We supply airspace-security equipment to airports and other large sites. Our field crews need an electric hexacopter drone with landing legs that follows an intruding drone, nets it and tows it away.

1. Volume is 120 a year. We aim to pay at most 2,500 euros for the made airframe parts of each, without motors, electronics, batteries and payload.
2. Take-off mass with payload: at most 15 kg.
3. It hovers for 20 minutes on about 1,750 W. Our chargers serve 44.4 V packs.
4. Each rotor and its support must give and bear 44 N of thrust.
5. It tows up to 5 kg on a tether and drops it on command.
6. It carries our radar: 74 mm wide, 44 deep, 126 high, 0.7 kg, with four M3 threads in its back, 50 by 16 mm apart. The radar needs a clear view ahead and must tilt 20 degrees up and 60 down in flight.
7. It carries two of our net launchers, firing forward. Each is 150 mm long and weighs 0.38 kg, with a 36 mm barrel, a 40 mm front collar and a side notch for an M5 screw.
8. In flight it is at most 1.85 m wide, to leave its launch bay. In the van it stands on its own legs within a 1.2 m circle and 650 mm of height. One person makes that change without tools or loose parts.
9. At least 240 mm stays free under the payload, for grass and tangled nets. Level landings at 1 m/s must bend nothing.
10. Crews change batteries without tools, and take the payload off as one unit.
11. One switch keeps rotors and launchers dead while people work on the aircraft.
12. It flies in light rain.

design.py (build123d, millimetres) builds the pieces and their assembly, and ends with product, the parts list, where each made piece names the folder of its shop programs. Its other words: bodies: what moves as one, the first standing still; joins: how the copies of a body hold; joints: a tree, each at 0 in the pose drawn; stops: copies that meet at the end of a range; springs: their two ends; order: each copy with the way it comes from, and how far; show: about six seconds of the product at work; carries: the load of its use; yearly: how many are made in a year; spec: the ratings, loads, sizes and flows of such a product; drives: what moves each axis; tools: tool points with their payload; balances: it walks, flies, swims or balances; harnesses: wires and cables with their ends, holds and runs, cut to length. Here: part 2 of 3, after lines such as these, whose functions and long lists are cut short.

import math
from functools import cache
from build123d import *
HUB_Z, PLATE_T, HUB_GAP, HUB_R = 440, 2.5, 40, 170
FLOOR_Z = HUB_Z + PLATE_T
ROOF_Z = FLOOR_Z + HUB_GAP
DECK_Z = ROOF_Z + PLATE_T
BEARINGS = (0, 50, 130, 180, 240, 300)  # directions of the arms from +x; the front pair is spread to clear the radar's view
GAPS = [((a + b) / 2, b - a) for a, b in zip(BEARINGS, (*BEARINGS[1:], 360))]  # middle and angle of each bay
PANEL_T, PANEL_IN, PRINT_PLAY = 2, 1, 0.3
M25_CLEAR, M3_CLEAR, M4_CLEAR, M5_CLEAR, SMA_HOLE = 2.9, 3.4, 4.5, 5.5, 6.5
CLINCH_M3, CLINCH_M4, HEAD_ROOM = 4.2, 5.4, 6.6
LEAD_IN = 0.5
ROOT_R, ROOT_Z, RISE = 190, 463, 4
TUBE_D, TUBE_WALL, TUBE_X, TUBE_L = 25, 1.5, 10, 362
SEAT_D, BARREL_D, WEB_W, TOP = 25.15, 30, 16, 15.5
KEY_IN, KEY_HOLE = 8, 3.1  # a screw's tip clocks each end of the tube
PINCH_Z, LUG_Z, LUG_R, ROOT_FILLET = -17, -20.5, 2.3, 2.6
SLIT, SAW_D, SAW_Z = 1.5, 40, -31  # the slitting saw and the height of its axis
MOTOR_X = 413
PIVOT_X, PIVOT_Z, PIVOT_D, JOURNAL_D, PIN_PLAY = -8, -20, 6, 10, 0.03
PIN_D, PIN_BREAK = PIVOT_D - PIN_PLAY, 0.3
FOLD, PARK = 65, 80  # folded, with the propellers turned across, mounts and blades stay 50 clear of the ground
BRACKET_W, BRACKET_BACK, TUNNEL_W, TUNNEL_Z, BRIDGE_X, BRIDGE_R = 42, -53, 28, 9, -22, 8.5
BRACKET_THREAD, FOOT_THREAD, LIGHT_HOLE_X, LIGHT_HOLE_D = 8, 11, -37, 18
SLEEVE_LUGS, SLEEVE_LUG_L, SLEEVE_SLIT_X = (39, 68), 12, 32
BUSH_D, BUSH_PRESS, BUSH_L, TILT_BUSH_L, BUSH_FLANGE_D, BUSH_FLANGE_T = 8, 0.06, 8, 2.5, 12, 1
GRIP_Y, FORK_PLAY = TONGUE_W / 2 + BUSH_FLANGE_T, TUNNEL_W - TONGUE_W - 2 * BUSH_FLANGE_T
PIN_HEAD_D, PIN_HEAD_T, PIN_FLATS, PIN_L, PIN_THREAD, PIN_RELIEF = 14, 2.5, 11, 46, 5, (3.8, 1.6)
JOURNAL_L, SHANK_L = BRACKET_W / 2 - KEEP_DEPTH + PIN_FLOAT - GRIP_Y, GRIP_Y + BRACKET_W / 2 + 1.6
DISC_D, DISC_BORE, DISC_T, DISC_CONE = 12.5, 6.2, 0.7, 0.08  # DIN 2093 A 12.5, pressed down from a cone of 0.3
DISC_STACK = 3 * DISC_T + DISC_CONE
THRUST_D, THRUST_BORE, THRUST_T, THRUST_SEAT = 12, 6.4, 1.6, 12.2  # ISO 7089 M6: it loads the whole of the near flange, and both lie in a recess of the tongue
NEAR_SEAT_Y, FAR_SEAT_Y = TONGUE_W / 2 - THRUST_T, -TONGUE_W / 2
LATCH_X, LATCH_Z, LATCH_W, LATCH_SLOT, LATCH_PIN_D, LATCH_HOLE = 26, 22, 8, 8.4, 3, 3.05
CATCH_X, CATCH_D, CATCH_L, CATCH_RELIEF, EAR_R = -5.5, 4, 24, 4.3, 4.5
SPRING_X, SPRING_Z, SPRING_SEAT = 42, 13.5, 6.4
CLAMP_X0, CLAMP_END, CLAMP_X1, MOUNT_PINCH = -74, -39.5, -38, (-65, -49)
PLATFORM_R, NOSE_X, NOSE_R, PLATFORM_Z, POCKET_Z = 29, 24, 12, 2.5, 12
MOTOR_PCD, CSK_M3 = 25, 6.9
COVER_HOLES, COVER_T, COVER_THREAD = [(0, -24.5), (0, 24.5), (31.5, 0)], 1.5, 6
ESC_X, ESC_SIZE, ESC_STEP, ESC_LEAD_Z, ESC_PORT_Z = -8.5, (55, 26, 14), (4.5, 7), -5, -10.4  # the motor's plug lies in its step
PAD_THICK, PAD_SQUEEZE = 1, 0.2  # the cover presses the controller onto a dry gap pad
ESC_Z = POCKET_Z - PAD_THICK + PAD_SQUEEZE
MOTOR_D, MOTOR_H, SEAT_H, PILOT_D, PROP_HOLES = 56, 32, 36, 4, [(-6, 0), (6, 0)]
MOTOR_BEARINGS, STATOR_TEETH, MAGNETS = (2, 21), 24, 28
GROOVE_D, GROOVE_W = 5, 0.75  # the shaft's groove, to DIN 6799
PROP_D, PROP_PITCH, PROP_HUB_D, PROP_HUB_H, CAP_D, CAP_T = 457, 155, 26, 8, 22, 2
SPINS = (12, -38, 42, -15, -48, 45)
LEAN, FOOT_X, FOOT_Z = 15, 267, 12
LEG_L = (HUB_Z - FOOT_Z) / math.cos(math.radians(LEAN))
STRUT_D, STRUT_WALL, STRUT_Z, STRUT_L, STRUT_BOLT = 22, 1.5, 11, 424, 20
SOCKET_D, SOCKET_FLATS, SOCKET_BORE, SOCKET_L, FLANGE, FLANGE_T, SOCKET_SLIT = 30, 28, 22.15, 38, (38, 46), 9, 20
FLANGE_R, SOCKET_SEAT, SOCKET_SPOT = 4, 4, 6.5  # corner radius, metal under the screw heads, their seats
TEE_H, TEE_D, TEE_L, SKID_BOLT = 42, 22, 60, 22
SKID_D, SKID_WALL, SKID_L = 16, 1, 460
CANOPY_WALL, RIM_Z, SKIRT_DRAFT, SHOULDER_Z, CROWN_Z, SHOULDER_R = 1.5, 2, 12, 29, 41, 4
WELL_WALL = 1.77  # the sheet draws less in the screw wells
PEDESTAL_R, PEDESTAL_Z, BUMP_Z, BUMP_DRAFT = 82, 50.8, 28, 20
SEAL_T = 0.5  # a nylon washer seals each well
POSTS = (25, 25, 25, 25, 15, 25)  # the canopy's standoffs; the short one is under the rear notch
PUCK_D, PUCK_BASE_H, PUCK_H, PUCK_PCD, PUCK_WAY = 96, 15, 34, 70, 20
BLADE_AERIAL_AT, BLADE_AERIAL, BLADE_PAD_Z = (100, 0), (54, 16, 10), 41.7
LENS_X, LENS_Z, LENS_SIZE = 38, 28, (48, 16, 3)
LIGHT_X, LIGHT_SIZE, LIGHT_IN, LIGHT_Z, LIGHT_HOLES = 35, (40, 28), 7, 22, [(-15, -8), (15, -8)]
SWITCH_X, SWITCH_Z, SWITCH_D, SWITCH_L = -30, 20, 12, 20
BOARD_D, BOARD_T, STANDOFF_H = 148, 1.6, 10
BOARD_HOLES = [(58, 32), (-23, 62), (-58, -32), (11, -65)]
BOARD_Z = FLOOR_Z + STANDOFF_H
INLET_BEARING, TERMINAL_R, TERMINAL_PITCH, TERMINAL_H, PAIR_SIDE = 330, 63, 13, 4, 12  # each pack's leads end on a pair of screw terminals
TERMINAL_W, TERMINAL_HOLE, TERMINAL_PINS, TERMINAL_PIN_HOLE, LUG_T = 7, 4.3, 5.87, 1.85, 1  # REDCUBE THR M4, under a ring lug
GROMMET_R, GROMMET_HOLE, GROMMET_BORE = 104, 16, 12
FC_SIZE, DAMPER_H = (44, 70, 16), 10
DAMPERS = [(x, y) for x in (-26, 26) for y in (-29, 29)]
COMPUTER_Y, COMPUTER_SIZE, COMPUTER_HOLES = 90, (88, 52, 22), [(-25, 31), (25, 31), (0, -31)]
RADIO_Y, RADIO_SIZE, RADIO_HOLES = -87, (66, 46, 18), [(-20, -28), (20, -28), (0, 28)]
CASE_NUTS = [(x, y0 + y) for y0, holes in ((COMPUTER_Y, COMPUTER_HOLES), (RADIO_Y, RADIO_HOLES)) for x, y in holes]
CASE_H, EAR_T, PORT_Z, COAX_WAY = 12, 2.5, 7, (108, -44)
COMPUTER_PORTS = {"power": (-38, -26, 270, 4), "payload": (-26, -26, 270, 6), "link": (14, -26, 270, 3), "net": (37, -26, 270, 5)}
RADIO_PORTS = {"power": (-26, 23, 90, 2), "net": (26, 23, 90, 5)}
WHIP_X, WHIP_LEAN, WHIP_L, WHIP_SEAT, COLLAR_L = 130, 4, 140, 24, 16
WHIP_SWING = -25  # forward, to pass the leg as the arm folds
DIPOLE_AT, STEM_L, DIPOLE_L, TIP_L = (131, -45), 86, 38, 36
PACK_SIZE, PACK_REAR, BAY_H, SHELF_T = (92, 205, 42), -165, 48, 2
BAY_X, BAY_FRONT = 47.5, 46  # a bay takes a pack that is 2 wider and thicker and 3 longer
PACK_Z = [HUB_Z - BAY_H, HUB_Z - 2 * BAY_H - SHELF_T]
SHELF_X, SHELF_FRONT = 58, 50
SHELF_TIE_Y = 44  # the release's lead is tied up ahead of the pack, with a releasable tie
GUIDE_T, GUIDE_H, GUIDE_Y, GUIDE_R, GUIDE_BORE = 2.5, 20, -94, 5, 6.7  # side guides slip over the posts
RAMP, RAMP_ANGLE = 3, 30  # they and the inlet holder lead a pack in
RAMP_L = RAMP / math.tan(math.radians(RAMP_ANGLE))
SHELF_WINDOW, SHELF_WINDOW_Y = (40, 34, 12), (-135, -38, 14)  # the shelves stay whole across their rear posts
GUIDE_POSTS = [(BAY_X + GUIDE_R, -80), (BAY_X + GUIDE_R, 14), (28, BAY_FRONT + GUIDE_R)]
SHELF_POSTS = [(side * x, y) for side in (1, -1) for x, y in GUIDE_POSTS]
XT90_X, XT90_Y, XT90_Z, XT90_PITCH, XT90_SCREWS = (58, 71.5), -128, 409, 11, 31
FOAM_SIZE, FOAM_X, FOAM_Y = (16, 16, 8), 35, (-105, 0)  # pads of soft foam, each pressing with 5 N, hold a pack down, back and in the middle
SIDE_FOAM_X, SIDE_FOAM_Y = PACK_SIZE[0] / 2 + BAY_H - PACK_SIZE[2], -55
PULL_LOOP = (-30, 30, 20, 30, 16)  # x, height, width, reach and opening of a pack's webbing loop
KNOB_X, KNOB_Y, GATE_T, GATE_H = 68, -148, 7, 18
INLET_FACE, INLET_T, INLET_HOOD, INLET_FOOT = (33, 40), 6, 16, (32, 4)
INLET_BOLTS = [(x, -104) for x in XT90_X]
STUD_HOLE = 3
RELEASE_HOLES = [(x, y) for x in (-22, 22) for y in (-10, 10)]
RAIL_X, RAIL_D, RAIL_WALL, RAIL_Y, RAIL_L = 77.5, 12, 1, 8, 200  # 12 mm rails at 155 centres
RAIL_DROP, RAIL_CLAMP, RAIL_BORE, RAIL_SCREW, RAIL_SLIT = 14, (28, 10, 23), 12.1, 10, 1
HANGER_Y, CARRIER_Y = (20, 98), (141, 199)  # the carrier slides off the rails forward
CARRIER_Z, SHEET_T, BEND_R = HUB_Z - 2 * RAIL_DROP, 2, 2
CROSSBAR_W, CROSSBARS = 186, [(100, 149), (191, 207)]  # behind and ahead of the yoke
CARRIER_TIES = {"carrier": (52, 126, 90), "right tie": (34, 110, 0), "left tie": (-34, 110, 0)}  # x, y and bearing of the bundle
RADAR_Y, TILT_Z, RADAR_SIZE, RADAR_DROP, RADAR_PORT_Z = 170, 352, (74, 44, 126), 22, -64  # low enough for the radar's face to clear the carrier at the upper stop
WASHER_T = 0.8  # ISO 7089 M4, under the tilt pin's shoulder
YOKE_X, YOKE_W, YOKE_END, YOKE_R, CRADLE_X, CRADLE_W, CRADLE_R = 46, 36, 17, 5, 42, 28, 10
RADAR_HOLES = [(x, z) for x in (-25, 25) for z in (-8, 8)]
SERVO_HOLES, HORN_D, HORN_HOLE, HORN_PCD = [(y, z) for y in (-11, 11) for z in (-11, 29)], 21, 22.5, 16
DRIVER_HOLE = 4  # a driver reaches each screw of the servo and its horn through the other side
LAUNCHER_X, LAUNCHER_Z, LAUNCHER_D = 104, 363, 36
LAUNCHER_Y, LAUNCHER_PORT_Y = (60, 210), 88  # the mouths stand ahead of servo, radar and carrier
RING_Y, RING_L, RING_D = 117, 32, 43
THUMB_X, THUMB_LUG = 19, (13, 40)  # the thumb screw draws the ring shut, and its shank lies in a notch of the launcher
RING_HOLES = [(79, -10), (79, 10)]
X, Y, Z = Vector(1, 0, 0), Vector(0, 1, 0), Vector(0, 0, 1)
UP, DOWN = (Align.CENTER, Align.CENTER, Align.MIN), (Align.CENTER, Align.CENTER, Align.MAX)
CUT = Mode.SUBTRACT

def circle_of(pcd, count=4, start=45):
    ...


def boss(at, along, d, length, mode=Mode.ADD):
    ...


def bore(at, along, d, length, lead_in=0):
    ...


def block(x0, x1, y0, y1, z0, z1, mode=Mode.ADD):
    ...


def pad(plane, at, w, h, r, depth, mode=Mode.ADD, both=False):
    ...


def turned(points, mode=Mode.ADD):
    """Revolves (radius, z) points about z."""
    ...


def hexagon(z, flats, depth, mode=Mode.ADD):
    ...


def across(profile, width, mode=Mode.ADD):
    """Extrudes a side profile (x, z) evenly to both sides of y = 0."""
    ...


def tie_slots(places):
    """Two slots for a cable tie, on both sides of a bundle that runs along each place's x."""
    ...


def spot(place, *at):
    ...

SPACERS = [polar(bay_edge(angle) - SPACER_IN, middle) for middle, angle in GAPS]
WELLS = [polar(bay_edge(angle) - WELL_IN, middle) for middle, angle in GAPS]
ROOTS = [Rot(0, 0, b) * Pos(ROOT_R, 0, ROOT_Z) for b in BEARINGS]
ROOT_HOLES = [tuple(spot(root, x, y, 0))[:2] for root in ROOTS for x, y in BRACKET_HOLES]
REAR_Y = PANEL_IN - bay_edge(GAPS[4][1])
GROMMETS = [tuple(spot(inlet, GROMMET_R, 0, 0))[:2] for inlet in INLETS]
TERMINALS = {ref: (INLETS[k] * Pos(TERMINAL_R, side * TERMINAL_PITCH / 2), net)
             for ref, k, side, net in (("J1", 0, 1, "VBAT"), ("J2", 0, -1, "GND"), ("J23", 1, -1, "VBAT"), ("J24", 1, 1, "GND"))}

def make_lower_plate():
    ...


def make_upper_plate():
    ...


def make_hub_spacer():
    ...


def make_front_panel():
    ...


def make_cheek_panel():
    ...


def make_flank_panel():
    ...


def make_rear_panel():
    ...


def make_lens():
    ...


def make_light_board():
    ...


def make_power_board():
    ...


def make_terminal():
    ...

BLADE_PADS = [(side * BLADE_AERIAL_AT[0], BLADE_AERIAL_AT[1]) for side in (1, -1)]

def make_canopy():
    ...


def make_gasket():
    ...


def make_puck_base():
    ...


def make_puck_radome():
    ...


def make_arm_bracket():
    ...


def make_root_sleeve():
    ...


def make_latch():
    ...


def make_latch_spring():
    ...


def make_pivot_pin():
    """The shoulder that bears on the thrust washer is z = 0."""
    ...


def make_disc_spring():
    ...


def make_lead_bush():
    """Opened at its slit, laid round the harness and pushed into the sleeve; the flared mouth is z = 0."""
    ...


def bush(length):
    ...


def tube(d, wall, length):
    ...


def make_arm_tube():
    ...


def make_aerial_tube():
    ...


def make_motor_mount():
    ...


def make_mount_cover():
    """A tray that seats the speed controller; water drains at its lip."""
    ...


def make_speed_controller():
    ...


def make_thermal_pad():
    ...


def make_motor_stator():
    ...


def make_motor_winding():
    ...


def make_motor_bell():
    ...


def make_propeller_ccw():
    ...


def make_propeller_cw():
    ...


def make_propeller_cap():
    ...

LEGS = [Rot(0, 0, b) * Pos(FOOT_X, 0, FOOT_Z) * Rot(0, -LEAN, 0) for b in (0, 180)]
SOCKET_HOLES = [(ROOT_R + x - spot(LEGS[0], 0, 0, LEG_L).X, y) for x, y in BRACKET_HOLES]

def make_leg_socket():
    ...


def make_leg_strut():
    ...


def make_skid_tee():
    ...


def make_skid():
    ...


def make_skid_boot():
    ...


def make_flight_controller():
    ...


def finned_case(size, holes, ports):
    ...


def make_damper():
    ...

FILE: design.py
def make_grommet():
    r, way = GROMMET_HOLE / 2, GROMMET_BORE / 2
    with BuildPart() as grommet:
        turned([(way, -1.5), (r + 2, -1.5), (r + 2, 0), (r, 0), (r, PLATE_T), (r + 2, PLATE_T), (r + 2, PLATE_T + 1.5), (way, PLATE_T + 1.5)])
        fillet(grommet.edges().filter_by(GeomType.CIRCLE).group_by(SortBy.RADIUS)[0], 1.4)
    return grommet.part


def make_arming_switch():
    """The button lies sunk in its bezel."""
    r = SWITCH_D / 2
    with BuildPart() as switch:
        turned([(0, -SWITCH_L), (r - 1, -SWITCH_L), (r - 1, -9), (r, -9), (r, 0), (r + 1.5, 0), (r + 0.5, 2.5), (r - 1, 2.5), (r - 1, 1.5), (0, 1.5)])
    return switch.part


# Aerials; each has a 1/4-36 bulkhead stud and its own lead
STUD_R, STUD_L, SMA_NUT, WHIP_NUT_Z = 6.35 / 2, 7, (8, 2), 3
WHIP_ON_COLLAR = Rot(0, -WHIP_LEAN, 0) * Pos(0, 0, -WHIP_SEAT)


def make_whip_collar():
    """Split on top, where its screw is; the aerial's nut lies in a slot below."""
    down = spot(Rot(0, -WHIP_LEAN, 0), 0, 0, -1)
    with BuildPart() as collar:
        boss((-COLLAR_L / 2, 0, 0), X, BARREL_D, COLLAR_L)
        boss((0, 0, 0), down, 13, WHIP_SEAT)
        pad(Plane.XZ, (0, -PINCH_Z - 3), 9, 14, 3, 5, both=True)
        bore((-COLLAR_L / 2, 0, 0), X, TUBE_D + PRINT_PLAY, COLLAR_L, LEAD_IN)
        bore((0, 0, 0), down, SMA_HOLE, WHIP_SEAT)
        with BuildSketch(Plane(WHIP_ON_COLLAR).offset(WHIP_NUT_Z)):
            RegularPolygon((SMA_NUT[0] + PRINT_PLAY) / 2, 6, major_radius=False)
            Rectangle(COLLAR_L / 2, SMA_NUT[0] + PRINT_PLAY, align=(Align.MIN, Align.CENTER))
        extrude(amount=SMA_NUT[1] + PRINT_PLAY, mode=CUT)
        block(-COLLAR_L, COLLAR_L, -SLIT / 2, SLIT / 2, 0, 30, CUT)
        bore((0, -5, -PINCH_Z + 0.5), Y, M3_CLEAR, 10)
    return collar.part


def make_whip():
    with BuildPart() as whip:
        turned([(0, -WHIP_L), (2.2, -WHIP_L), (2.8, -40), (4.5, -28), (4.5, 0), (STUD_R, 0), (STUD_R, STUD_L), (0, STUD_L)])
    return whip.part


def make_dipole_stem():
    with BuildPart() as stem:
        turned([(0, -STEM_L), (2.8, -STEM_L), (2.8, -14), (4.5, -10), (4.5, 0), (STUD_R, 0), (STUD_R, STUD_L), (0, STUD_L)])
    return stem.part


def make_dipole_body():
    with BuildPart() as body:
        turned([(0, -STEM_L - DIPOLE_L), (7, -STEM_L - DIPOLE_L), (7, -STEM_L - 12), (4, -STEM_L), (0, -STEM_L)])
    return body.part


def make_dipole_cap():
    with BuildPart() as cap:
        boss((0, 0, -STEM_L - DIPOLE_L), -Z, 15, TIP_L)
        fillet(cap.edges().filter_by(GeomType.CIRCLE).sort_by(Axis.Z)[0], 4)
    return cap.part


def make_blade_aerial():
    with BuildPart() as blade:
        pad(Plane.XY, (0, 0), *BLADE_AERIAL[:2], 7, BLADE_AERIAL[2])
        fillet(blade.edges().group_by(Axis.Z)[-1], 3)
        boss((0, 0, 0), -Z, 2 * STUD_R, STUD_L)
    return blade.part


# Batteries
def shelf_outline():
    with BuildSketch() as plan:
        with Locations((0, PACK_REAR)):
            RectangleRounded(2 * SHELF_X, SHELF_FRONT - PACK_REAR, 6, align=(Align.CENTER, Align.MIN))
        with Locations(*[(0, y) for y in SHELF_WINDOW_Y[:2]]):
            RectangleRounded(*SHELF_WINDOW, mode=CUT)
        with Locations(*[(x, SHELF_FRONT) for x, y in SHELF_POSTS if y > SHELF_FRONT]):
            RectangleRounded(14, 18, GUIDE_R)
        with Locations(*SHELF_POSTS):
            Circle(M3_CLEAR / 2, mode=CUT)
    return plan.sketch


def make_upper_shelf():
    blank = shelf_outline()
    with BuildPart() as shelf:
        with BuildSketch():
            add(blank)
            with Locations((BAY_X, XT90_Y + INLET_T + 1)):
                RectangleRounded(INLET_FACE[0], INLET_FOOT[0], 4, align=Align.MIN)
            with Locations(*INLET_BOLTS):
                Circle(M3_CLEAR / 2, mode=CUT)
            with Locations((BAY_X - 1, XT90_Y - 5)):  # room for the inlet holder
                RectangleRounded(INLET_FACE[0], INLET_T + 6, 1, align=Align.MIN, mode=CUT)
            with Locations((0, SHELF_WINDOW_Y[2])):
                RectangleRounded(*SHELF_WINDOW, mode=CUT)
        extrude(amount=SHELF_T)
    return shelf.part


def make_lower_shelf():
    blank, ties = shelf_outline(), tie_slots([Pos(0, SHELF_TIE_Y) * Rot(0, 0, 90)])
    with BuildPart() as shelf:
        with BuildSketch():
            add(blank)
            with Locations((KNOB_X - 10, KNOB_Y), (10 - KNOB_X, KNOB_Y)):
                RectangleRounded(36, 28, 8)
            with Locations((KNOB_X, KNOB_Y), (-KNOB_X, KNOB_Y)):
                Circle(M5_CLEAR / 2, mode=CUT)
            with Locations(*RELEASE_HOLES):
                Circle(STUD_HOLE / 2, mode=CUT)
            add(ties, mode=CUT)
        extrude(amount=SHELF_T)
    return shelf.part


def make_battery_pad():
    with BuildPart() as foam:
        pad(Plane.XY, (0, 0), *FOAM_SIZE[:2], 2, FOAM_SIZE[2])
    return foam.part


def make_battery_guide():
    """One side and a quarter of the front of a bay, whose middle is z = 0; turned over, it serves the other side."""
    outer, front, end = BAY_X + GUIDE_T, BAY_FRONT + GUIDE_T, GUIDE_POSTS[-1][0] - GUIDE_T
    with BuildPart() as guide:
        with BuildSketch():
            Polygon((BAY_X, GUIDE_Y), (BAY_X + RAMP, GUIDE_Y - RAMP_L), (BAY_X + RAMP + 1.5, GUIDE_Y - RAMP_L), (outer, GUIDE_Y), (outer, front), (end, front), (end, BAY_FRONT), (BAY_X, BAY_FRONT), align=None)
            with Locations((BAY_X, SIDE_FOAM_Y)):
                Rectangle(SIDE_FOAM_X - BAY_X + GUIDE_T, FOAM_SIZE[1] + 1 + 2 * GUIDE_T, align=(Align.MIN, Align.CENTER))
                Rectangle(SIDE_FOAM_X - BAY_X, FOAM_SIZE[1] + 1, align=(Align.MIN, Align.CENTER), mode=CUT)
        extrude(amount=GUIDE_H / 2, both=True)
        for x, y in GUIDE_POSTS:
            for side in (-1, 1):
                mouth = (x, y, side * (BAY_H - PRINT_PLAY) / 2)
                boss(mouth, -side * Z, 2 * GUIDE_R - PRINT_PLAY, abs(mouth[2]))
                bore(mouth, -side * Z, GUIDE_BORE, abs(mouth[2]), LEAD_IN)
    return guide.part


def xt90_section(play):
    """The XT90's nose; its two cut corners mark the minus pole and key it."""
    with BuildSketch(mode=Mode.PRIVATE) as section:
        Rectangle(10 + play, 21 + play)
        chamfer(section.vertices().group_by(Axis.Y)[0], 2.5)
    return section.sketch


def make_inlet_holder():
    """Carries both battery sockets and hoods their backs; it is bolted to the upper shelf, which is z = 0."""
    (width, height), z, face = INLET_FACE, XT90_Z - PACK_Z[0], Plane.XZ.offset(-XT90_Y)
    back, top = XT90_Y + INLET_T, z + height / 2
    with BuildPart() as holder:
        pad(face, (BAY_X + width / 2, z), width, height, 2, -INLET_HOOD)
        block(BAY_X, BAY_X + width, back, XT90_Y + INLET_HOOD, -height, 0, CUT)
        block(BAY_X + 2, BAY_X + width - 2, back, XT90_Y + INLET_HOOD, 0, top - 2, CUT)
        block(BAY_X, BAY_X + width, back, XT90_Y + INLET_HOOD, 0, INLET_FOOT[1])
        pad(Plane.XY, (BAY_X + (width + RAMP) / 2, back + INLET_FOOT[0] / 2), width - RAMP, INLET_FOOT[0], 4, INLET_FOOT[1])
        with BuildSketch(Plane.XY.offset(2)):
            Polygon((BAY_X, XT90_Y), (BAY_X + RAMP, XT90_Y - RAMP_L), (BAY_X + RAMP + 0.8, XT90_Y - RAMP_L), (BAY_X + RAMP + 0.8, XT90_Y), align=None)
        extrude(amount=top - 4)
        for x, y in INLET_BOLTS:
            bore((x, y, 0), Z, M3_CLEAR, INLET_FOOT[1])
        for centre in XT90_X:  # keyed panel cut-out of the XT90E
            extrude(face * Pos(centre, z) * xt90_section(0.4), -INLET_T, mode=CUT)
            for side in (-1, 1):
                bore((centre, XT90_Y, z + side * XT90_SCREWS / 2), Y, 1.7, INLET_T)
    return holder.part


def make_battery_gate():
    """Stands on the lower shelf's ears; its tongue also bars the upper pack."""
    with BuildPart() as gate:
        with BuildSketch(Plane.XZ.offset(-PACK_REAR)) as back:
            Polygon((-SHELF_X, 0), (SHELF_X, 0), (SHELF_X, GATE_H), (12, GATE_H), (8, BAY_H + 14), (-8, BAY_H + 14), (-12, GATE_H), (-SHELF_X, GATE_H), align=None)
            fillet(back.vertices().filter_by(lambda v: abs(v.X) < SHELF_X / 2), 5)
        extrude(amount=GATE_T)
        with BuildSketch():
            for side in (-1, 1):
                with Locations((side * KNOB_X, KNOB_Y)):
                    Circle(6.5)
                Polygon(*[(side * x, y) for x, y in ((SHELF_X - 6, PACK_REAR), (SHELF_X, PACK_REAR - GATE_T), (KNOB_X + 4, KNOB_Y - 3), (KNOB_X - 4, KNOB_Y + 3))][::side], align=None)
        extrude(amount=GATE_H)
        for side in (-1, 1):
            bore((side * KNOB_X, KNOB_Y, 0), Z, 6, GATE_H)
    return gate.part


def make_battery():
    x, z, width, reach, opening = PULL_LOOP
    with BuildPart() as pack:
        Box(*PACK_SIZE, align=(Align.CENTER, Align.MIN, Align.MIN))
        fillet(pack.edges(), 3)
        with BuildSketch(Plane.YZ.offset(x)):
            with Locations((0, z)):
                SlotOverall(2 * reach, opening + 1.6)
                SlotOverall(2 * reach - 1.6, opening, mode=CUT)
        extrude(amount=width / 2, both=True)
    return pack.part


def make_battery_socket():
    """XT90E-M; the flange's back is z = 0, the mouth is toward +z."""
    with BuildPart() as socket:
        pad(Plane.XY, (0, 0), 13, 38, 4, 2)
        pad(Plane.XY, (0, 0), 12.4, 23.4, 1.5, 11)
        extrude(xt90_section(0), -8)
        extrude(Pos(0, 0, 1) * xt90_section(0), 10, mode=CUT)
        for side in (-1, 1):
            boss((0, side * XT90_PITCH / 2, -8), -Z, 5, 6)
            bore((0, side * XT90_SCREWS / 2, 0), Z, 2.4, 2)
    return socket.part


def make_battery_plug():
    with BuildPart() as plug:
        extrude(Pos(0, 0, 1) * xt90_section(0.05), 10)  # a tight push in the socket
        pad(Plane.XY.offset(11), (0, 0), 12, 23, 2, 20)
    return plug.part


# Payload
def rail_clamp_profile():
    with BuildSketch() as face:
        with Locations((0, -RAIL_DROP)):
            Rectangle(RAIL_CLAMP[0], RAIL_CLAMP[2], align=(Align.CENTER, Align.MIN))
        fillet(face.vertices().group_by(Axis.Y)[-1], 2)
    return face.sketch


def make_rail_clamp():
    """Stands on its base: the short screw holds it, the long one also draws the slit shut."""
    with BuildPart() as clamp:
        across(rail_clamp_profile(), RAIL_CLAMP[1])
        for side in (-1, 1):
            bore((0, side * RAIL_CLAMP[1] / 2, 0), -side * Y, RAIL_BORE, RAIL_CLAMP[1] / 2, LEAD_IN)
        block(0, RAIL_CLAMP[0], -10, 10, -RAIL_SLIT / 2, RAIL_SLIT / 2, CUT)
        bore((-RAIL_SCREW, 0, -RAIL_DROP), Z, 3, BRACKET_THREAD)
        bore((RAIL_SCREW, 0, -RAIL_DROP), Z, M3_CLEAR, RAIL_DROP)
        bore((RAIL_SCREW, 0, 0), Z, 3, RAIL_DROP)
    return clamp.part


def make_payload_rail():
    return tube(RAIL_D, RAIL_WALL, RAIL_L)


def channel(half, depth):
    """The section of a sheet bent to a U: its back's outside on y = 0, its legs toward -y."""
    with BuildSketch() as section:
        RectangleRounded(2 * half, 3 * depth, BEND_R + SHEET_T, align=(Align.CENTER, Align.MAX))
        with Locations((0, -SHEET_T)):
            RectangleRounded(2 * (half - SHEET_T), 3 * depth, BEND_R, align=(Align.CENTER, Align.MAX), mode=CUT)
        Rectangle(3 * half, 2 * depth, mode=Mode.INTERSECT)
    return section.sketch


def carrier_deck():
    """The flat top of the carrier, up to its bends."""
    neck, ties = YOKE_X - SHEET_T - BEND_R, tie_slots([Pos(x, y) * Rot(0, 0, bearing) for x, y, bearing in CARRIER_TIES.values()])
    with BuildSketch() as plan:
        for back, front in CROSSBARS:
            with Locations((0, (back + front) / 2)):
                RectangleRounded(CROSSBAR_W, front - back, 4)
        with Locations((0, RADAR_Y)):
            Rectangle(2 * neck - 2 * SHEET_T, CARRIER_Y[1] - CARRIER_Y[0])
            Rectangle(2 * neck, YOKE_W)
        fillet(plan.vertices().filter_by(lambda v: abs(v.X) < neck - 1), 1.2)
        with Locations(*[(side * RAIL_X + dx, y) for side in (-1, 1) for y in CARRIER_Y for dx in (-RAIL_SCREW, RAIL_SCREW)], *[(side * x, RING_Y + y) for side in (-1, 1) for x, y in RING_HOLES]):
            Circle(M3_CLEAR / 2, mode=CUT)
        add(ties, mode=CUT)
    return plan.sketch


HORN_HOLES = circle_of(HORN_PCD, start=0)


def make_payload_carrier():
    axis = TILT_Z - CARRIER_Z
    with BuildPart() as carrier:
        extrude(Pos(0, RADAR_Y, 0) * (Plane.XZ * channel(YOKE_X, YOKE_END - axis)), YOKE_W / 2, both=True)
        fillet(carrier.edges().filter_by(Axis.X).group_by(Axis.Z)[0], YOKE_R)
        extrude(carrier_deck(), -SHEET_T)
        bore((-YOKE_X, RADAR_Y, axis), X, BUSH_D, SHEET_T)
        bore((YOKE_X, RADAR_Y, axis), -X, HORN_HOLE, SHEET_T)
        for y, z in SERVO_HOLES:
            bore((YOKE_X, RADAR_Y + y, axis + z), -X, M25_CLEAR, SHEET_T)
        for y, z in SERVO_HOLES + HORN_HOLES:
            bore((-YOKE_X, RADAR_Y + y, axis + z), X, DRIVER_HOLE, SHEET_T)
    return carrier.part


CRADLE_BACK = RADAR_SIZE[1] / 2 + SHEET_T


def make_radar_cradle():
    with BuildPart() as cradle:
        extrude(Pos(0, -CRADLE_BACK, 0) * Rot(0, 0, 180) * channel(CRADLE_X, CRADLE_BACK + CRADLE_W / 2), CRADLE_W / 2, both=True)
        fillet(cradle.edges().filter_by(Axis.X).group_by(Axis.Y)[-1], CRADLE_R)
        for x, z in RADAR_HOLES:
            bore((x, -CRADLE_BACK, z), Y, M3_CLEAR, SHEET_T)
        for y, z in HORN_HOLES:
            bore((CRADLE_X, y, z), -X, M25_CLEAR, SHEET_T)
            bore((-CRADLE_X, y, z), X, DRIVER_HOLE, SHEET_T)
        bore((-CRADLE_X, 0, 0), X, CLINCH_M4, SHEET_T)
    return cradle.part


def make_tilt_pin():
    r, shoulder = PIN_D / 2, 5
    with BuildPart() as pin:
        turned([(0, -5), (1.5, -5), (2, -4.5), (2, 0), (r, 0), (r, shoulder), (5, shoulder), (5, shoulder + 4), (0, shoulder + 4)])
        hexagon(shoulder + 4, 3, -2.5, CUT)
    return pin.part


def make_radar():
    wide, deep, high = RADAR_SIZE
    with BuildPart() as radar:
        pad(Plane.XZ, (0, -RADAR_DROP), wide, high, 14, deep / 2, both=True)
        chamfer(radar.edges().group_by(Axis.Y)[-1], 4)
        for z0, z1 in ((-RADAR_DROP - high / 2, -CRADLE_W / 2 - 4), (CRADLE_W / 2 + 4, high / 2 - RADAR_DROP)):  # cooling fins
            for k in range(-3, 4):
                block(8 * k - 2.5, 8 * k + 2.5, -deep / 2, 8 - deep / 2, z0, z1, CUT)
        for x, z in RADAR_HOLES:
            bore((x, -deep / 2, z), Y, 3, 7)
        block(wide / 2 - 6, wide / 2, -3.7, 3.7, RADAR_PORT_Z - 3.7, RADAR_PORT_Z + 3.7, CUT)  # Micro-Fit 2x2
    return radar.part


SERVO_L, SERVO_PORT = 34, (YOKE_X + 14, -14.5, 20)


def make_servo_case():
    with BuildPart() as case:
        pad(Plane.YZ.offset(YOKE_X), (0, 9), 29, 47, 3, SERVO_L)
        chamfer(case.edges().group_by(Axis.X)[-1], 1.5)
        bore((YOKE_X, 0, 0), X, 8.05, 6)
        for y, z in SERVO_HOLES:
            bore((YOKE_X, y, z), X, 2.5, 5)
        with Locations(SERVO_PORT):
            Box(10, 10, 4.4, mode=CUT)  # JST EH 3
    return case.part


def make_servo_horn():
    with BuildPart() as horn:
        boss((CRADLE_X, 0, 0), X, HORN_D, YOKE_X - CRADLE_X - 0.3)
        boss((CRADLE_X, 0, 0), X, 8, YOKE_X - CRADLE_X + 6)
        for y, z in HORN_HOLES:
            bore((CRADLE_X, y, z), X, 2.5, 4)
    return horn.part


def make_launcher_mount():
    top, post, (lug, high) = CARRIER_Z - SHEET_T - LAUNCHER_Z, RING_HOLES[0][0] - LAUNCHER_X, THUMB_LUG
    with BuildPart() as mount:
        with BuildSketch(Plane.XZ):
            Circle(RING_D / 2)
            Polygon((post - 6, top), (post - 6, 24), (-20, 2), (-6, 18), (post + 6, 30), (post + 6, top), align=None)
        extrude(amount=RING_L / 2, both=True)
        boss((THUMB_X, 0, -high / 2), Z, lug, high)
        bore((0, -RING_L / 2, 0), Y, LAUNCHER_D + PRINT_PLAY / 2, RING_L, LEAD_IN)
        bore((0, RING_L / 2, 0), -Y, LAUNCHER_D + PRINT_PLAY / 2, LEAD_IN, LEAD_IN)
        block(0, RING_D, -RING_L, RING_L, -SLIT / 2, SLIT / 2, CUT)
        bore((THUMB_X, 0, -high / 2), Z, M5_CLEAR, high)
        bore((THUMB_X, 0, -high / 2), Z, 6, 8)
        for _, y in RING_HOLES:
            bore((post, y, top), -Z, 4, 8)
    return mount.part


def make_launcher():
    """A closed unit along z, without its net cartridge; the socket is toward -x."""
    r, (back, front) = LAUNCHER_D / 2, LAUNCHER_Y
    with BuildPart() as unit:
        turned([(0, back), (r - 5, back), (r, back + 5), (r, RING_Y + RING_L / 2), (r + 2, RING_Y + RING_L / 2), (r + 2, front - 2), (r, front), (r - 3, front), (r - 3, front - 3), (0, front - 3)])
        with Locations((-r, 0, LAUNCHER_PORT_Y)):
            Box(10, 6.2, 10.4, mode=CUT)  # JST XH 3
        bore((THUMB_X, -r, RING_Y), Y, M5_CLEAR, LAUNCHER_D)
    return unit.part


def make_tether_release():
    with BuildPart() as unit:
        pad(Plane.XY, (0, 0), 54, 30, 4, -2.5)
        pad(Plane.XY, (0, 0), 34, 30, 4, -26)
        block(-4, 4, -15, 15, -26, -14, CUT)
        boss((-4, 0, -21), X, 4, 8)
        with Locations(*RELEASE_HOLES):
            Hole(M3_CLEAR / 2)
        with Locations((0, 15, -8)):
            Box(8.5, 9, 5.8, mode=CUT)  # JST PA 3
    return unit.part


# Standard parts
@cache
def screw(standard, d, length):
    """ISO 4762 cap, ISO 7380 button or ISO 10642 countersunk."""
    r, key = d / 2, {2.5: 1.5, 3: 2, 4: 2.5}[d]
    shank = [(0, -length), (r - 0.3, -length), (r, 0.3 - length)]
    with BuildPart() as part:
        if standard == 4762:
            head = {3: 2.75, 4: 3.5}[d]
            turned([*shank, (r, 0), (head, 0), (head, d - 0.3), (head - 0.3, d), (0, d)])
            hexagon(d, key + 0.5, -0.55 * d, CUT)
        elif standard == 7380:
            turned([*shank, (r, 0), (0.95 * d, 0), (0.95 * d, 0.08 * d), (0.75 * d, 0.36 * d), (0.42 * d, 0.55 * d), (0, 0.55 * d)])
            hexagon(0.55 * d, key, -0.35 * d, CUT)
        else:
            turned([*shank, (r, -0.62 * d), (1.12 * d, 0), (0, 0)])
            hexagon(0, key, -0.44 * d, CUT)
    return part.part


def make_tapping_screw():
    with BuildPart() as part:
        turned([(0, -6.5), (0.2, -6.5), (1.1, -4.7), (1.1, 0), (2.1, 0), (2.1, 1), (1.4, 1.8), (0, 1.8)])
        block(-1.1, 1.1, -0.25, 0.25, 0.9, 2, CUT)
        block(-0.25, 0.25, -1.1, 1.1, 0.9, 2, CUT)
    return part.part


def thumb_screw(head_d, head_h, length):
    with BuildPart() as part:
        turned([(0, -length), (2, -length), (2.5, 0.5 - length), (2.5, 0), (head_d / 2, 0), (head_d / 2, head_h - 1), (head_d / 2 - 1, head_h), (0, head_h)])
        with Locations((0, 0, head_h / 4)), PolarLocations(head_d / 2 + 0.5, 10, 18):
            Cylinder(1.2, head_h, align=UP, mode=CUT)
    return part.part


@cache
def nut(d, flats, high, collar=0):
    with BuildPart() as part:
        hexagon(0, flats, high)
        if collar:
            boss((0, 0, high), Z, flats - 0.6, collar)
        Hole(d / 2)
    return part.part


@cache
def insert(d, length):
    with BuildPart() as part:
        turned([(d / 2, -length), (d / 2 + 0.5, -length), (d / 2 + 0.5, 0), (d / 2, 0)])
    return part.part


def clinch_nut(d, shank, body, high):
    with BuildPart() as part:
        turned([(d / 2, -0.9), (shank / 2, -0.9), (shank / 2, 0), (body / 2, 0), (body / 2, high), (d / 2, high)])
    return part.part


def make_shelf_post():
    with BuildPart() as part:
        hexagon(0, 5.5, BAY_H)
        boss((0, 0, 0), -Z, 3, 7)
        bore((0, 0, BAY_H), -Z, 3, 8)
    return part.part


def make_stud():
    with BuildPart() as part:
        Cylinder(STUD_HOLE / 2, 10, align=UP)
    return part.part


def dowel(d, length):
    with BuildPart() as part:
        Cylinder(d / 2, length, align=UP)
        chamfer(part.edges().filter_by(GeomType.CIRCLE), d / 10)
    return part.part


def make_e_clip():
    with BuildPart() as clip:
        with BuildSketch():
            Circle(5.5)
            Circle(GROOVE_D / 2, mode=CUT)
            Rectangle(6, 4.1, align=(Align.MIN, Align.CENTER), mode=CUT)
        extrude(amount=0.7)
    return clip.part


# Places
FLIP, TO_X, FROM_X, TO_Y, FROM_Y = Rot(180, 0, 0), Rot(0, 90, 0), Rot(0, -90, 0), Rot(-90, 0, 0), Rot(90, 0, 0)  # where a part's +z points
ARMS = [root * Rot(0, -RISE, 0) for root in ROOTS]
MOUNTS = [arm * Pos(MOTOR_X, 0, 0) for arm in ARMS]
MOTORS = [mount * Pos(0, 0, TOP) for mount in MOUNTS]
ESCS = [mount * Pos(ESC_X, 0, ESC_Z) for mount in MOUNTS]
FAR_CHEEKS = [arm * Pos(PIVOT_X, -BRACKET_W / 2, PIVOT_Z) * FROM_Y for arm in ARMS]
ROTORS = [motor * Rot(0, 0, spin) for motor, spin in zip(MOTORS, SPINS)]
LEFT = BEARINGS.index(180)
SIDE_ARMS = (0, LEFT)
COLLAR = ARMS[LEFT] * Pos(WHIP_X, 0, 0) * Rot(WHIP_SWING, 0, 0)
SOCKETS = [leg * Pos(0, 0, LEG_L) for leg in LEGS]
STRUT_BOLTS = [leg * Pos(0, 0, STRUT_Z + z) for leg in LEGS for z in (STRUT_BOLT, STRUT_L - STRUT_BOLT)]
SKID_BOLTS = [leg * Pos(0, side * SKID_BOLT, 0) for leg in LEGS for side in (-1, 1)]
BAYS = [Pos(0, 0, FLOOR_Z) * Rot(0, 0, middle + 90) for middle, _ in GAPS]
LUG_POSTS = {ref: Pos(0, 0, BOARD_Z + BOARD_T) * place for ref, (place, _) in TERMINALS.items()}
LIGHT = Pos(LIGHT_X, REAR_Y + LIGHT_IN + BOARD_T, FLOOR_Z + LIGHT_Z) * FROM_Y
SWITCH = Pos(SWITCH_X, REAR_Y, FLOOR_Z + SWITCH_Z) * FROM_Y
CONTROLLER, COMPUTER, RADIO, PUCK = Pos(0, 0, DECK_Z + DAMPER_H), Pos(0, COMPUTER_Y, DECK_Z), Pos(0, RADIO_Y, DECK_Z), Pos(0, 0, DECK_Z + PEDESTAL_Z)
BLADE_AERIALS = [Pos(x, y, DECK_Z + BLADE_PAD_Z) for x, y in BLADE_PADS]
DIPOLES = [Pos(side * DIPOLE_AT[0], DIPOLE_AT[1], HUB_Z) for side in (1, -1)]
AERIAL_NUTS = [*[p * Pos(0, 0, PLATE_T) for p in DIPOLES], *[p * Pos(0, 0, -CANOPY_WALL) * FLIP for p in BLADE_AERIALS], COLLAR * WHIP_ON_COLLAR * Pos(0, 0, WHIP_NUT_Z)]
XT90S = [Pos(x, XT90_Y, XT90_Z) * FROM_Y for x in XT90_X]
ROOF_PADS = [Pos(side * FOAM_X, y, z + BAY_H) * FLIP for z in PACK_Z for side in (1, -1) for y in FOAM_Y]
GUIDE_PADS = [Pos(0, 0, z + BAY_H / 2) * place for z in PACK_Z for side in (1, -1)
              for place in (Pos(side * FOAM_X, BAY_FRONT) * FROM_Y, Pos(side * SIDE_FOAM_X, SIDE_FOAM_Y) * Rot(0, -90 * side, 0))]
KNOBS = [Pos(side * KNOB_X, KNOB_Y, PACK_Z[1] - SHELF_T) * FLIP for side in (1, -1)]
RELEASE = Pos(0, 0, PACK_Z[1] - SHELF_T)
HANGERS = [Pos(side * RAIL_X, y, HUB_Z - RAIL_DROP) * Rot(0, 0, 90 - 90 * side) * FLIP for side in (1, -1) for y in HANGER_Y]
CARRIER_CLAMPS = [Pos(side * RAIL_X, y, HUB_Z - RAIL_DROP) * Rot(0, 0, 90 + 90 * side) for side in (1, -1) for y in CARRIER_Y]
CLAMP_SEATS = [c * Pos(0, 0, -RAIL_DROP - t) for places, t in ((HANGERS, PLATE_T), (CARRIER_CLAMPS, SHEET_T)) for c in places]
TILT = Pos(0, RADAR_Y, TILT_Z)
RINGS = [Pos(side * LAUNCHER_X, RING_Y, LAUNCHER_Z) * Rot(0, 0, 90 - 90 * side) for side in (1, -1)]
RING_SCREWS = [Pos(side * x, RING_Y + y, CARRIER_Z) for side in (1, -1) for x, y in RING_HOLES]

if __name__ == "__main__":
    def each(piece, places):
        return [place * piece for place in places]

    button_6, button_8, tapping = screw(7380, 3, 6), screw(7380, 3, 8), make_tapping_screw()
    assembly = Compound(children=[
        Pos(0, 0, HUB_Z) * make_lower_plate(),  # Lower plate-1
        Pos(0, 0, ROOF_Z) * make_upper_plate(),  # Upper plate-1

        *each(make_arm_bracket(), ROOTS),  # Arm bracket
        *each(make_hub_spacer(), [Pos(x, y, FLOOR_Z) for x, y in SPACERS]),  # Hub spacer
        *each(button_8, [Pos(x, y, HUB_Z) * FLIP for x, y in [p for k, p in enumerate(ROOT_HOLES) if k // 4 not in SIDE_ARMS] + SPACERS]),  # Lower plate screw
        *each(button_8, [Pos(x, y, DECK_Z) for x, y in ROOT_HOLES + SPACERS]),  # Upper plate screw
        BAYS[1] * make_front_panel(),  # Front panel-1
        *each(make_cheek_panel(), [BAYS[0], BAYS[2]]),  # Cheek panel
        *each(make_flank_panel(), [BAYS[3], BAYS[5]]),  # Flank panel
        BAYS[4] * make_rear_panel(),  # Rear panel-1
        Pos(LENS_X, REAR_Y + 1, FLOOR_Z + LENS_Z) * FROM_Y * make_lens(),  # Lens-1
        LIGHT * make_light_board(),  # Light board-1
        *each(tapping, [LIGHT * Pos(x, y, 0) * FLIP for x, y in LIGHT_HOLES]),  # Light screw
        SWITCH * make_arming_switch(),  # Arming switch-1
        SWITCH * Pos(0, 0, -PANEL_T) * FLIP * nut(SWITCH_D, 14, 2),  # Switch nut-1
        Pos(0, 0, BOARD_Z) * make_power_board(),  # Power board-1
        *each(make_terminal(), LUG_POSTS.values()),  # Terminal
        *each(screw(7380, 4, 6), [p * Pos(0, 0, TERMINAL_H + LUG_T) for p in LUG_POSTS.values()]),  # Terminal screw
        *each(nut(3, 5.5, STANDOFF_H), [Pos(x, y, FLOOR_Z) for x, y in BOARD_HOLES]),  # Standoff
        *each(button_6, [Pos(x, y, HUB_Z) * FLIP for x, y in BOARD_HOLES]),  # Standoff screw
        *each(button_6, [Pos(x, y, BOARD_Z + BOARD_T) for x, y in BOARD_HOLES]),  # Board screw
        *each(make_grommet(), [Pos(x, y, HUB_Z) for x, y in GROMMETS]),  # Grommet
        CONTROLLER * make_flight_controller(),  # Flight controller-1
        *each(make_damper(), [Pos(x, y, DECK_Z) for x, y in DAMPERS]),  # Damper
        *each(button_6, [CONTROLLER * Pos(x, y, EAR_T) for x, y in DAMPERS]),  # Controller screw
        COMPUTER * finned_case(COMPUTER_SIZE, COMPUTER_HOLES, COMPUTER_PORTS),  # Computer-1
        RADIO * finned_case(RADIO_SIZE, RADIO_HOLES, RADIO_PORTS),  # Radio-1
        *each(button_6, [Pos(x, y, ROOF_Z) * FLIP for x, y in DAMPERS]),  # Damper screw
        *each(clinch_nut(3, CLINCH_M3, 6.3, 1.5), [Pos(x, y, ROOF_Z) * FLIP for x, y in CASE_NUTS]),  # Deck nut
        *each(button_8, [Pos(x, y, DECK_Z + EAR_T) for x, y in CASE_NUTS]),  # Avionics screw
        *each(nut(3, 5.5, max(POSTS)), [Pos(x, y, DECK_Z) for (x, y), post in zip(WELLS, POSTS) if post == max(POSTS)]),  # Canopy post
        Pos(*WELLS[4], DECK_Z) * nut(3, 5.5, min(POSTS)),  # Rear canopy post-1
        *each(button_8, [Pos(x, y, ROOF_Z) * FLIP for x, y in WELLS]),  # Post screw
        Pos(0, 0, DECK_Z) * make_gasket(),  # Gasket-1
        Pos(0, 0, DECK_Z) * make_canopy(),  # Canopy-1
        *each(tube(7, 1.9, SEAL_T), [Pos(x, y, DECK_Z + post + WELL_WALL) for (x, y), post in zip(WELLS, POSTS)]),  # Canopy washer
        *each(button_8, [Pos(x, y, DECK_Z + post + WELL_WALL + SEAL_T) for (x, y), post in zip(WELLS, POSTS)]),  # Canopy screw
        PUCK * make_puck_base(),  # Puck base-1
        PUCK * make_puck_radome(),  # Puck radome-1
        *each(button_6, [PUCK * Pos(x, y, -CANOPY_WALL) * FLIP for x, y in circle_of(PUCK_PCD)]),  # Puck screw
        *each(make_blade_aerial(), BLADE_AERIALS),  # Blade aerial
        *each(make_dipole_stem(), DIPOLES),  # Dipole stem
        *each(make_dipole_body(), DIPOLES),  # Dipole body
        *each(make_dipole_cap(), DIPOLES),  # Dipole cap
        *each(nut(2 * STUD_R, *SMA_NUT), AERIAL_NUTS),  # Aerial nut
        *each(dowel(CATCH_D, CATCH_L), [arm * Pos(CATCH_X, -CATCH_L / 2, LATCH_Z) * TO_Y for arm in ARMS]),  # Catch pin
        *each(make_pivot_pin(), [arm * Pos(PIVOT_X, GRIP_Y, PIVOT_Z) * Rot(0, RISE, 0) * FROM_Y for arm in ARMS]),  # Pivot pin
        *each(make_disc_spring(), [cheek * Pos(0, 0, z) for cheek in FAR_CHEEKS for z in (0, DISC_T, 2 * DISC_T)]),  # Disc spring
        *each(tube(10, 2.35, 1), [cheek * Pos(0, 0, DISC_STACK) for cheek in FAR_CHEEKS]),  # Pivot washer
        *each(nut(PIN_THREAD, 8, 4.7, 1.5), [cheek * Pos(0, 0, DISC_STACK + 1) for cheek in FAR_CHEEKS]),  # Pivot nut
        *each(make_root_sleeve(), ARMS),  # Root sleeve
        *each(make_lead_bush(), [arm * TO_X for arm in ARMS]),  # Lead bush
        *each(bush(BUSH_L), [arm * Pos(PIVOT_X, y, PIVOT_Z) * way for arm in ARMS for y, way in ((NEAR_SEAT_Y, TO_Y), (FAR_SEAT_Y, FROM_Y))]),  # Pivot bush
        *each(tube(THRUST_D, (THRUST_D - THRUST_BORE) / 2, THRUST_T), [arm * Pos(PIVOT_X, GRIP_Y, PIVOT_Z) * FROM_Y for arm in ARMS]),  # Thrust washer
        *each(make_latch(), ARMS),  # Latch
        *each(dowel(LATCH_PIN_D, WEB_W), [arm * Pos(LATCH_X, -WEB_W / 2, LATCH_Z) * TO_Y for arm in ARMS]),  # Latch pin
        *each(make_latch_spring(), [arm * Pos(SPRING_X, 0, SPRING_Z) for arm in ARMS]),  # Latch spring
        *each(make_arm_tube(), [arm * Pos(TUBE_X, 0, 0) for k, arm in enumerate(ARMS) if k != LEFT]),  # Arm tube
        ARMS[LEFT] * Pos(TUBE_X, 0, 0) * make_aerial_tube(),  # Aerial tube-1
        *each(screw(4762, 3, 16), [arm * Pos(x, WEB_W / 2, PINCH_Z) * TO_Y for arm in ARMS for x in (*SLEEVE_LUGS, *[MOTOR_X + p for p in MOUNT_PINCH])]),  # Pinch screw
        *each(screw(7380, 3, 4), [arm * Pos(TUBE_X + x, 0, TOP) for arm in ARMS for x in (KEY_IN, TUBE_L - KEY_IN)]),  # Key screw
        COLLAR * make_whip_collar(),  # Whip collar-1
        COLLAR * Pos(0, 5, 0.5 - PINCH_Z) * TO_Y * screw(4762, 3, 16),  # Collar screw-1
        COLLAR * Pos(0, -5, 0.5 - PINCH_Z) * FROM_Y * nut(3, 5.5, 2.4, 1.6),  # Collar nut-1
        COLLAR * WHIP_ON_COLLAR * make_whip(),  # Whip-1
        *each(make_motor_mount(), MOUNTS),  # Motor mount
        *each(make_thermal_pad(), [esc * Pos(0, 0, PAD_THICK) for esc in ESCS]),  # Thermal pad
        *each(make_speed_controller(), ESCS),  # Speed controller
        *each(make_mount_cover(), [m * Pos(0, 0, PLATFORM_Z) for m in MOUNTS]),  # Mount cover
        *each(screw(7380, 2.5, 6), [m * Pos(x, y, PLATFORM_Z - COVER_T) * FLIP for m in MOUNTS for x, y in COVER_HOLES]),  # Cover screw
        *each(screw(10642, 3, 8), [m * Pos(x, y, POCKET_Z + CSK_M3 / 2 - 3.36) * FLIP for m in MOUNTS for x, y in circle_of(MOTOR_PCD)]),  # Motor screw
        *each(make_motor_stator(), MOTORS),  # Motor stator
        *each(make_motor_winding(), MOTORS),  # Motor winding
        *each(tube(15, 4.49, 5), [m * Pos(0, 0, z) for m in MOTORS for z in MOTOR_BEARINGS]),  # Motor bearing
        *each(make_motor_bell(), ROTORS),  # Motor bell
        *each(make_e_clip(), [r * Pos(0, 0, MOTOR_BEARINGS[0] - GROOVE_W) for r in ROTORS]),  # Motor clip
        *each(make_propeller_cw(), [r * Pos(0, 0, SEAT_H) for r in ROTORS[0::2]]),  # Propeller CW
        *each(make_propeller_ccw(), [r * Pos(0, 0, SEAT_H) for r in ROTORS[1::2]]),  # Propeller CCW
        *each(make_propeller_cap(), [r * Pos(0, 0, SEAT_H + PROP_HUB_H) for r in ROTORS]),  # Propeller cap
        *each(screw(7380, 3, 16), [r * Pos(x, y, SEAT_H + PROP_HUB_H + CAP_T) for r in ROTORS for x, y in PROP_HOLES]),  # Propeller screw
        *each(make_leg_socket(), SOCKETS),  # Leg socket
        *each(screw(4762, 3, 16), [s * Rot(0, LEAN, 0) * Pos(x, y, -SOCKET_SEAT) * FLIP for s in SOCKETS for x, y in SOCKET_HOLES]),  # Socket screw
        *each(make_leg_strut(), [leg * Pos(0, 0, STRUT_Z) for leg in LEGS]),  # Leg strut
        *each(make_skid_tee(), LEGS),  # Skid tee
        *each(make_skid(), LEGS),  # Skid
        *each(make_skid_boot(), [leg * Pos(0, side * SKID_L / 2, 0) * way for leg in LEGS for side, way in ((1, FROM_Y), (-1, TO_Y))]),  # Skid boot
        *each(screw(4762, 4, 35), [p * Pos(0, SOCKET_FLATS / 2, 0) * TO_Y for p in STRUT_BOLTS]),  # Strut bolt
        *each(nut(4, 7, 3.2, 1.8), [p * Pos(0, -SOCKET_FLATS / 2, 0) * FROM_Y for p in STRUT_BOLTS]),  # Strut nut
        *each(screw(7380, 4, 30), [p * Pos(-TEE_D / 2 - 0.5, 0, 0) * FROM_X for p in SKID_BOLTS]),  # Skid bolt
        *each(nut(4, 7, 3.2, 1.8), [p * Pos(TEE_D / 2 + 0.5, 0, 0) * TO_X for p in SKID_BOLTS]),  # Skid nut
        *each(make_shelf_post(), [Pos(x, y, z) for z in PACK_Z for x, y in SHELF_POSTS]),  # Shelf post
        *each(make_battery_guide(), [Pos(0, 0, z + (BAY_H - PRINT_PLAY) / 2) * Rot(0, turn, 0) for z in PACK_Z for turn in (0, 180)]),  # Battery guide
        *each(button_8, [Pos(x, y, FLOOR_Z) for x, y in SHELF_POSTS]),  # Shelf screw
        *each(nut(3, 5.5, 2.4, 1.6), [Pos(x, y, PACK_Z[1] - SHELF_T) * FLIP for x, y in SHELF_POSTS]),  # Shelf nut
        Pos(0, 0, PACK_Z[0] - SHELF_T) * make_upper_shelf(),  # Upper shelf-1
        Pos(0, 0, PACK_Z[1] - SHELF_T) * make_lower_shelf(),  # Lower shelf-1
        *each(make_battery_pad(), ROOF_PADS + GUIDE_PADS),  # Battery pad
        Pos(0, 0, PACK_Z[0]) * make_inlet_holder(),  # Inlet holder-1
        *each(screw(7380, 3, 12), [Pos(x, y, PACK_Z[0] - SHELF_T) * FLIP for x, y in INLET_BOLTS]),  # Holder screw
        *each(nut(3, 5.5, 2.4, 1.6), [Pos(x, y, PACK_Z[0] + INLET_FOOT[1]) for x, y in INLET_BOLTS]),  # Holder nut
        *each(insert(3, 6), [p * Pos(0, 0, -SHEET_T) for p in RING_SCREWS]),  # Small insert
        *each(insert(5, 8), [k * Pos(0, 0, -SHELF_T) for k in KNOBS] + [r * Pos(THUMB_X, 0, -THUMB_LUG[1] / 2) * FLIP for r in RINGS]),  # Large insert
        *each(make_battery_socket(), XT90S),  # Battery socket
        *each(tapping, [p * Pos(0, side * XT90_SCREWS / 2, 2) for p in XT90S for side in (-1, 1)]),  # Inlet screw
        *each(make_battery(), [Pos(0, PACK_REAR, z) for z in PACK_Z]),  # Battery
        *each(make_battery_plug(), XT90S),  # Battery plug
        Pos(0, 0, PACK_Z[1]) * make_battery_gate(),  # Battery gate-1
        *each(thumb_screw(15, 12, 12), KNOBS),  # Gate screw
        RELEASE * make_tether_release(),  # Tether release-1
        *each(make_stud(), [RELEASE * Pos(x, y, SHELF_T) * FLIP for x, y in RELEASE_HOLES]),  # Release stud
        *each(nut(3, 5.5, 2.4, 1.6), [RELEASE * Pos(x, y, -2.5) * FLIP for x, y in RELEASE_HOLES]),  # Release nut
        *each(make_rail_clamp(), HANGERS + CARRIER_CLAMPS),  # Rail clamp
        *each(button_8, [s * Pos(-RAIL_SCREW, 0, 0) * FLIP for s in CLAMP_SEATS]),  # Clamp foot screw
        *each(screw(7380, 3, 25), [s * Pos(RAIL_SCREW, 0, 0) * FLIP for s in CLAMP_SEATS]),  # Clamp pinch screw
        *each(make_payload_rail(), [Pos(side * RAIL_X, RAIL_Y, HUB_Z - RAIL_DROP) * TO_Y for side in (1, -1)]),  # Payload rail
        Pos(0, 0, CARRIER_Z) * make_payload_carrier(),  # Payload carrier-1
        TILT * make_servo_case(),  # Servo case-1
        TILT * make_servo_horn(),  # Servo horn-1
        *each(screw(7380, 2.5, 6), [TILT * Pos(YOKE_X - SHEET_T, y, z) * FROM_X for y, z in SERVO_HOLES]),  # Servo screw
        *each(screw(7380, 2.5, 5), [TILT * Pos(CRADLE_X - SHEET_T, y, z) * FROM_X for y, z in HORN_HOLES]),  # Horn screw
        TILT * make_radar_cradle(),  # Radar cradle-1
        TILT * Pos(SHEET_T - CRADLE_X, 0, 0) * TO_X * clinch_nut(4, CLINCH_M4, 7.9, 2),  # Cradle nut-1
        TILT * Pos(-YOKE_X, 0, 0) * FROM_X * bush(TILT_BUSH_L),  # Tilt bush-1
        TILT * Pos(-CRADLE_X, 0, 0) * FROM_X * tube(9, 2.35, WASHER_T),  # Tilt washer-1
        TILT * Pos(-CRADLE_X - WASHER_T, 0, 0) * FROM_X * make_tilt_pin(),  # Tilt pin-1
        TILT * make_radar(),  # Radar-1
        *each(button_8, [TILT * Pos(x, -CRADLE_BACK, z) * FROM_Y for x, z in RADAR_HOLES]),  # Radar screw
        *each(make_launcher_mount(), RINGS),  # Launcher mount
        *each(button_8, RING_SCREWS),  # Launcher mount screw
        *each(make_launcher(), [Pos(side * LAUNCHER_X, 0, LAUNCHER_Z) * TO_Y * Rot(0, 0, 90 - 90 * side) for side in (1, -1)]),  # Launcher
        *each(thumb_screw(12, 14, THUMB_LUG[1]), [r * Pos(THUMB_X, 0, THUMB_LUG[1] / 2) for r in RINGS]),  # Launcher screw
    ])


# Product
def at(place, x=0, y=0, z=0):
    return [round(v, 3) for v in spot(place, x, y, z)]


def way(place, x, y, z):
    return [round(v, 6) for v in spot(place, x, y, z) - place.position]


def copies(name, count, batch=0):
    return [f"{name}-{batch * count + n + 1}" for n in range(count)]


def put(names, side, travel=40, place=Location()):
    return {"put": [names] if isinstance(names, str) else names, "from": way(place, *side), "travel": travel}


def made(name, material, finish, **more):
    return {name: {"folder": name.lower().replace(" ", "_"), "material": material, "finish": finish, **more}}


def tapped(d, mouths, along, depth, male=False):
    pitch = {2.5: 0.45, 3: 0.5, 4: 0.7, 5: 0.8, 6.35: 0.706, 12: 0.75}[d]
    return [{"male": male, "d": d, "pitch": pitch, "from": list(Vector(p)), "to": list(Vector(p) + along * depth)} for p in mouths]


def unit(name, finish, grams, **more):
    return {"bought": name, "finish": finish, "grams": grams, **more}


SIX = range(len(BEARINGS))
PARKED = [PARK - spin for spin in SPINS]
TUBES = [*copies("Arm tube", 5)[:LEFT], "Aerial tube-1", *copies("Arm tube", 5)[LEFT:]]
PROPELLERS = [f"Propeller {'CCW' if k % 2 else 'CW'}-{k // 2 + 1}" for k in SIX]
PANELS = ["Cheek panel-1", "Front panel-1", "Cheek panel-2", "Flank panel-1", "@rear panel", "Flank panel-2"]
ALLOY, HARD_ALLOY, SHEET_ALLOY, ANODISED, NYLON = "aluminium 6061-T6", "aluminium 7075-T6", "aluminium 5052-H32", "black anodised", "black plastic"
MOTOR = "brushless outrunner motor 56 x 32, 180 rpm/V, 44.4 V 900 W"
SERVO = "bus servo with spur gearbox and magnetic encoder, 12 V, 4 N m stall"
PACK = "lithium battery pack 12S 44.4 V 7 Ah, with protection that passes braking pulses and cuts off a lasting reverse current, thermistor, pull loop and XT90-S lead"
DIPOLE, GNSS = "hanging dipole aerial 2.4 GHz with bulkhead stud and lead", "GNSS receiver with compass, puck 96, 5 V 1 W"

PIECES = {
    **made("Lower plate", ALLOY, ANODISED), **made("Upper plate", ALLOY, ANODISED),
    **made("Arm bracket", ALLOY, ANODISED), **made("Hub spacer", ALLOY, ANODISED),
    **made("Front panel", "PA12", NYLON), **made("Cheek panel", "PA12", NYLON), **made("Flank panel", "PA12", NYLON), **made("Rear panel", "PA12", NYLON),
    **made("Lens", "acrylic", "#35e04a plastic"), **made("Light board", "FR4", "green"), **made("Power board", "FR4", "green"),
    **made("Gasket", "foam", "black foam"), **made("Canopy", "ASA", "#d9c7a3 plastic"),
    **made("Pivot pin", "stainless steel 303", "stainless steel", threads=tapped(PIN_THREAD, [(0, 0, PIN_L)], -Z, PIN_L - SHANK_L - PIN_RELIEF[1], True)),
    **made("Root sleeve", ALLOY, ANODISED), **made("Latch", HARD_ALLOY, ANODISED),
    **made("Latch spring", "stainless steel 304", "stainless steel"), **made("Lead bush", "rubber EPDM", "black rubber"),
    **made("Arm tube", ALLOY, ANODISED), **made("Aerial tube", ALLOY, ANODISED), **made("Whip collar", "PA12", NYLON),
    **made("Motor mount", ALLOY, ANODISED), **made("Mount cover", "PA12", NYLON), **made("Propeller cap", ALLOY, ANODISED),
    **made("Leg socket", ALLOY, ANODISED), **made("Leg strut", HARD_ALLOY, ANODISED), **made("Skid tee", "PA12", NYLON), **made("Skid", HARD_ALLOY, ANODISED),
    **made("Skid boot", "rubber EPDM", "black rubber"),
    **made("Upper shelf", ALLOY, ANODISED), **made("Lower shelf", ALLOY, ANODISED), **made("Inlet holder", "PA12", NYLON),
    **made("Battery pad", "foam", "black foam"), **made("Battery gate", "PA12", NYLON), **made("Battery guide", "PA12", NYLON),
    **made("Rail clamp", ALLOY, ANODISED), **made("Payload rail", ALLOY, ANODISED), **made("Payload carrier", SHEET_ALLOY, ANODISED),
    **made("Radar cradle", SHEET_ALLOY, ANODISED), **made("Launcher mount", "PA12", NYLON),
    "Motor stator": unit(MOTOR, ANODISED, 78, threads=tapped(3, circle_of(MOTOR_PCD), Z, 5.5)),
    "Motor winding": unit(MOTOR, "copper", 38), "Motor bearing": unit(MOTOR, "steel", 4), "Motor clip": unit(MOTOR, "steel", 0.3),
    "Motor bell": unit(MOTOR, ANODISED, 76, threads=tapped(3, [(x, y, SEAT_H) for x, y in PROP_HOLES], -Z, 7)),
    "Propeller CW": unit("carbon propeller 18 x 6.1 inch, clockwise", "#26272a plastic", 34),
    "Propeller CCW": unit("carbon propeller 18 x 6.1 inch, anticlockwise", "#26272a plastic", 34),
    "Speed controller": unit("potted sensorless speed controller 12S 40 A with input capacitors, supply lead and MR30 socket", "dark grey plastic", 42),
    "Thermal pad": unit("thermal gap pad 55 x 26 x 1, adhesive on one face", "grey rubber", 4, material="silicone"),
    "Disc spring": unit("disc spring DIN 2093 A 12.5, 12.5 x 6.2 x 0.7, 665 N", "stainless steel", 0.5, material="stainless spring steel 301"),
    "Flight controller": unit("flight controller with gyros, accelerometers and barometer, 5 V 3 W", "dark grey plastic", 60),
    "Computer": unit("mission computer in a flanged case with heat sink, 12 V 15 W", ANODISED, 150),
    "Radio": unit("data radio in a flanged case with heat sink, 12 V 8 W", "aluminium", 75),
    "Damper": unit("rubber bobbin mount 8 x 10, M3 female both ends", "black rubber", 2, threads=tapped(3, [(0, 0, 0)], Z, 4.2) + tapped(3, [(0, 0, DAMPER_H)], -Z, 4.2)),
    "Puck base": unit(GNSS, NYLON, 70, threads=tapped(3, circle_of(PUCK_PCD), Z, 6)), "Puck radome": unit(GNSS, "#e4e4dc plastic", 30),
    "Blade aerial": unit("low-profile blade aerial with bulkhead stud and lead", NYLON, 14, threads=tapped(6.35, [(0, 0, 0)], -Z, STUD_L, True)),
    "Dipole stem": unit(DIPOLE, "#3a2620 plastic", 8, threads=tapped(6.35, [(0, 0, 0)], Z, STUD_L, True)),
    "Dipole body": unit(DIPOLE, "#b9bcc0 plastic", 8), "Dipole cap": unit(DIPOLE, NYLON, 5),
    "Whip": unit("whip aerial 900 MHz with bulkhead stud and lead", NYLON, 12, threads=tapped(6.35, [(0, 0, 0)], Z, STUD_L, True)),
    "Aerial nut": unit("bulkhead nut 1/4-36", "brass", 0.4, threads=tapped(6.35, [(0, 0, 0)], Z, 2)),
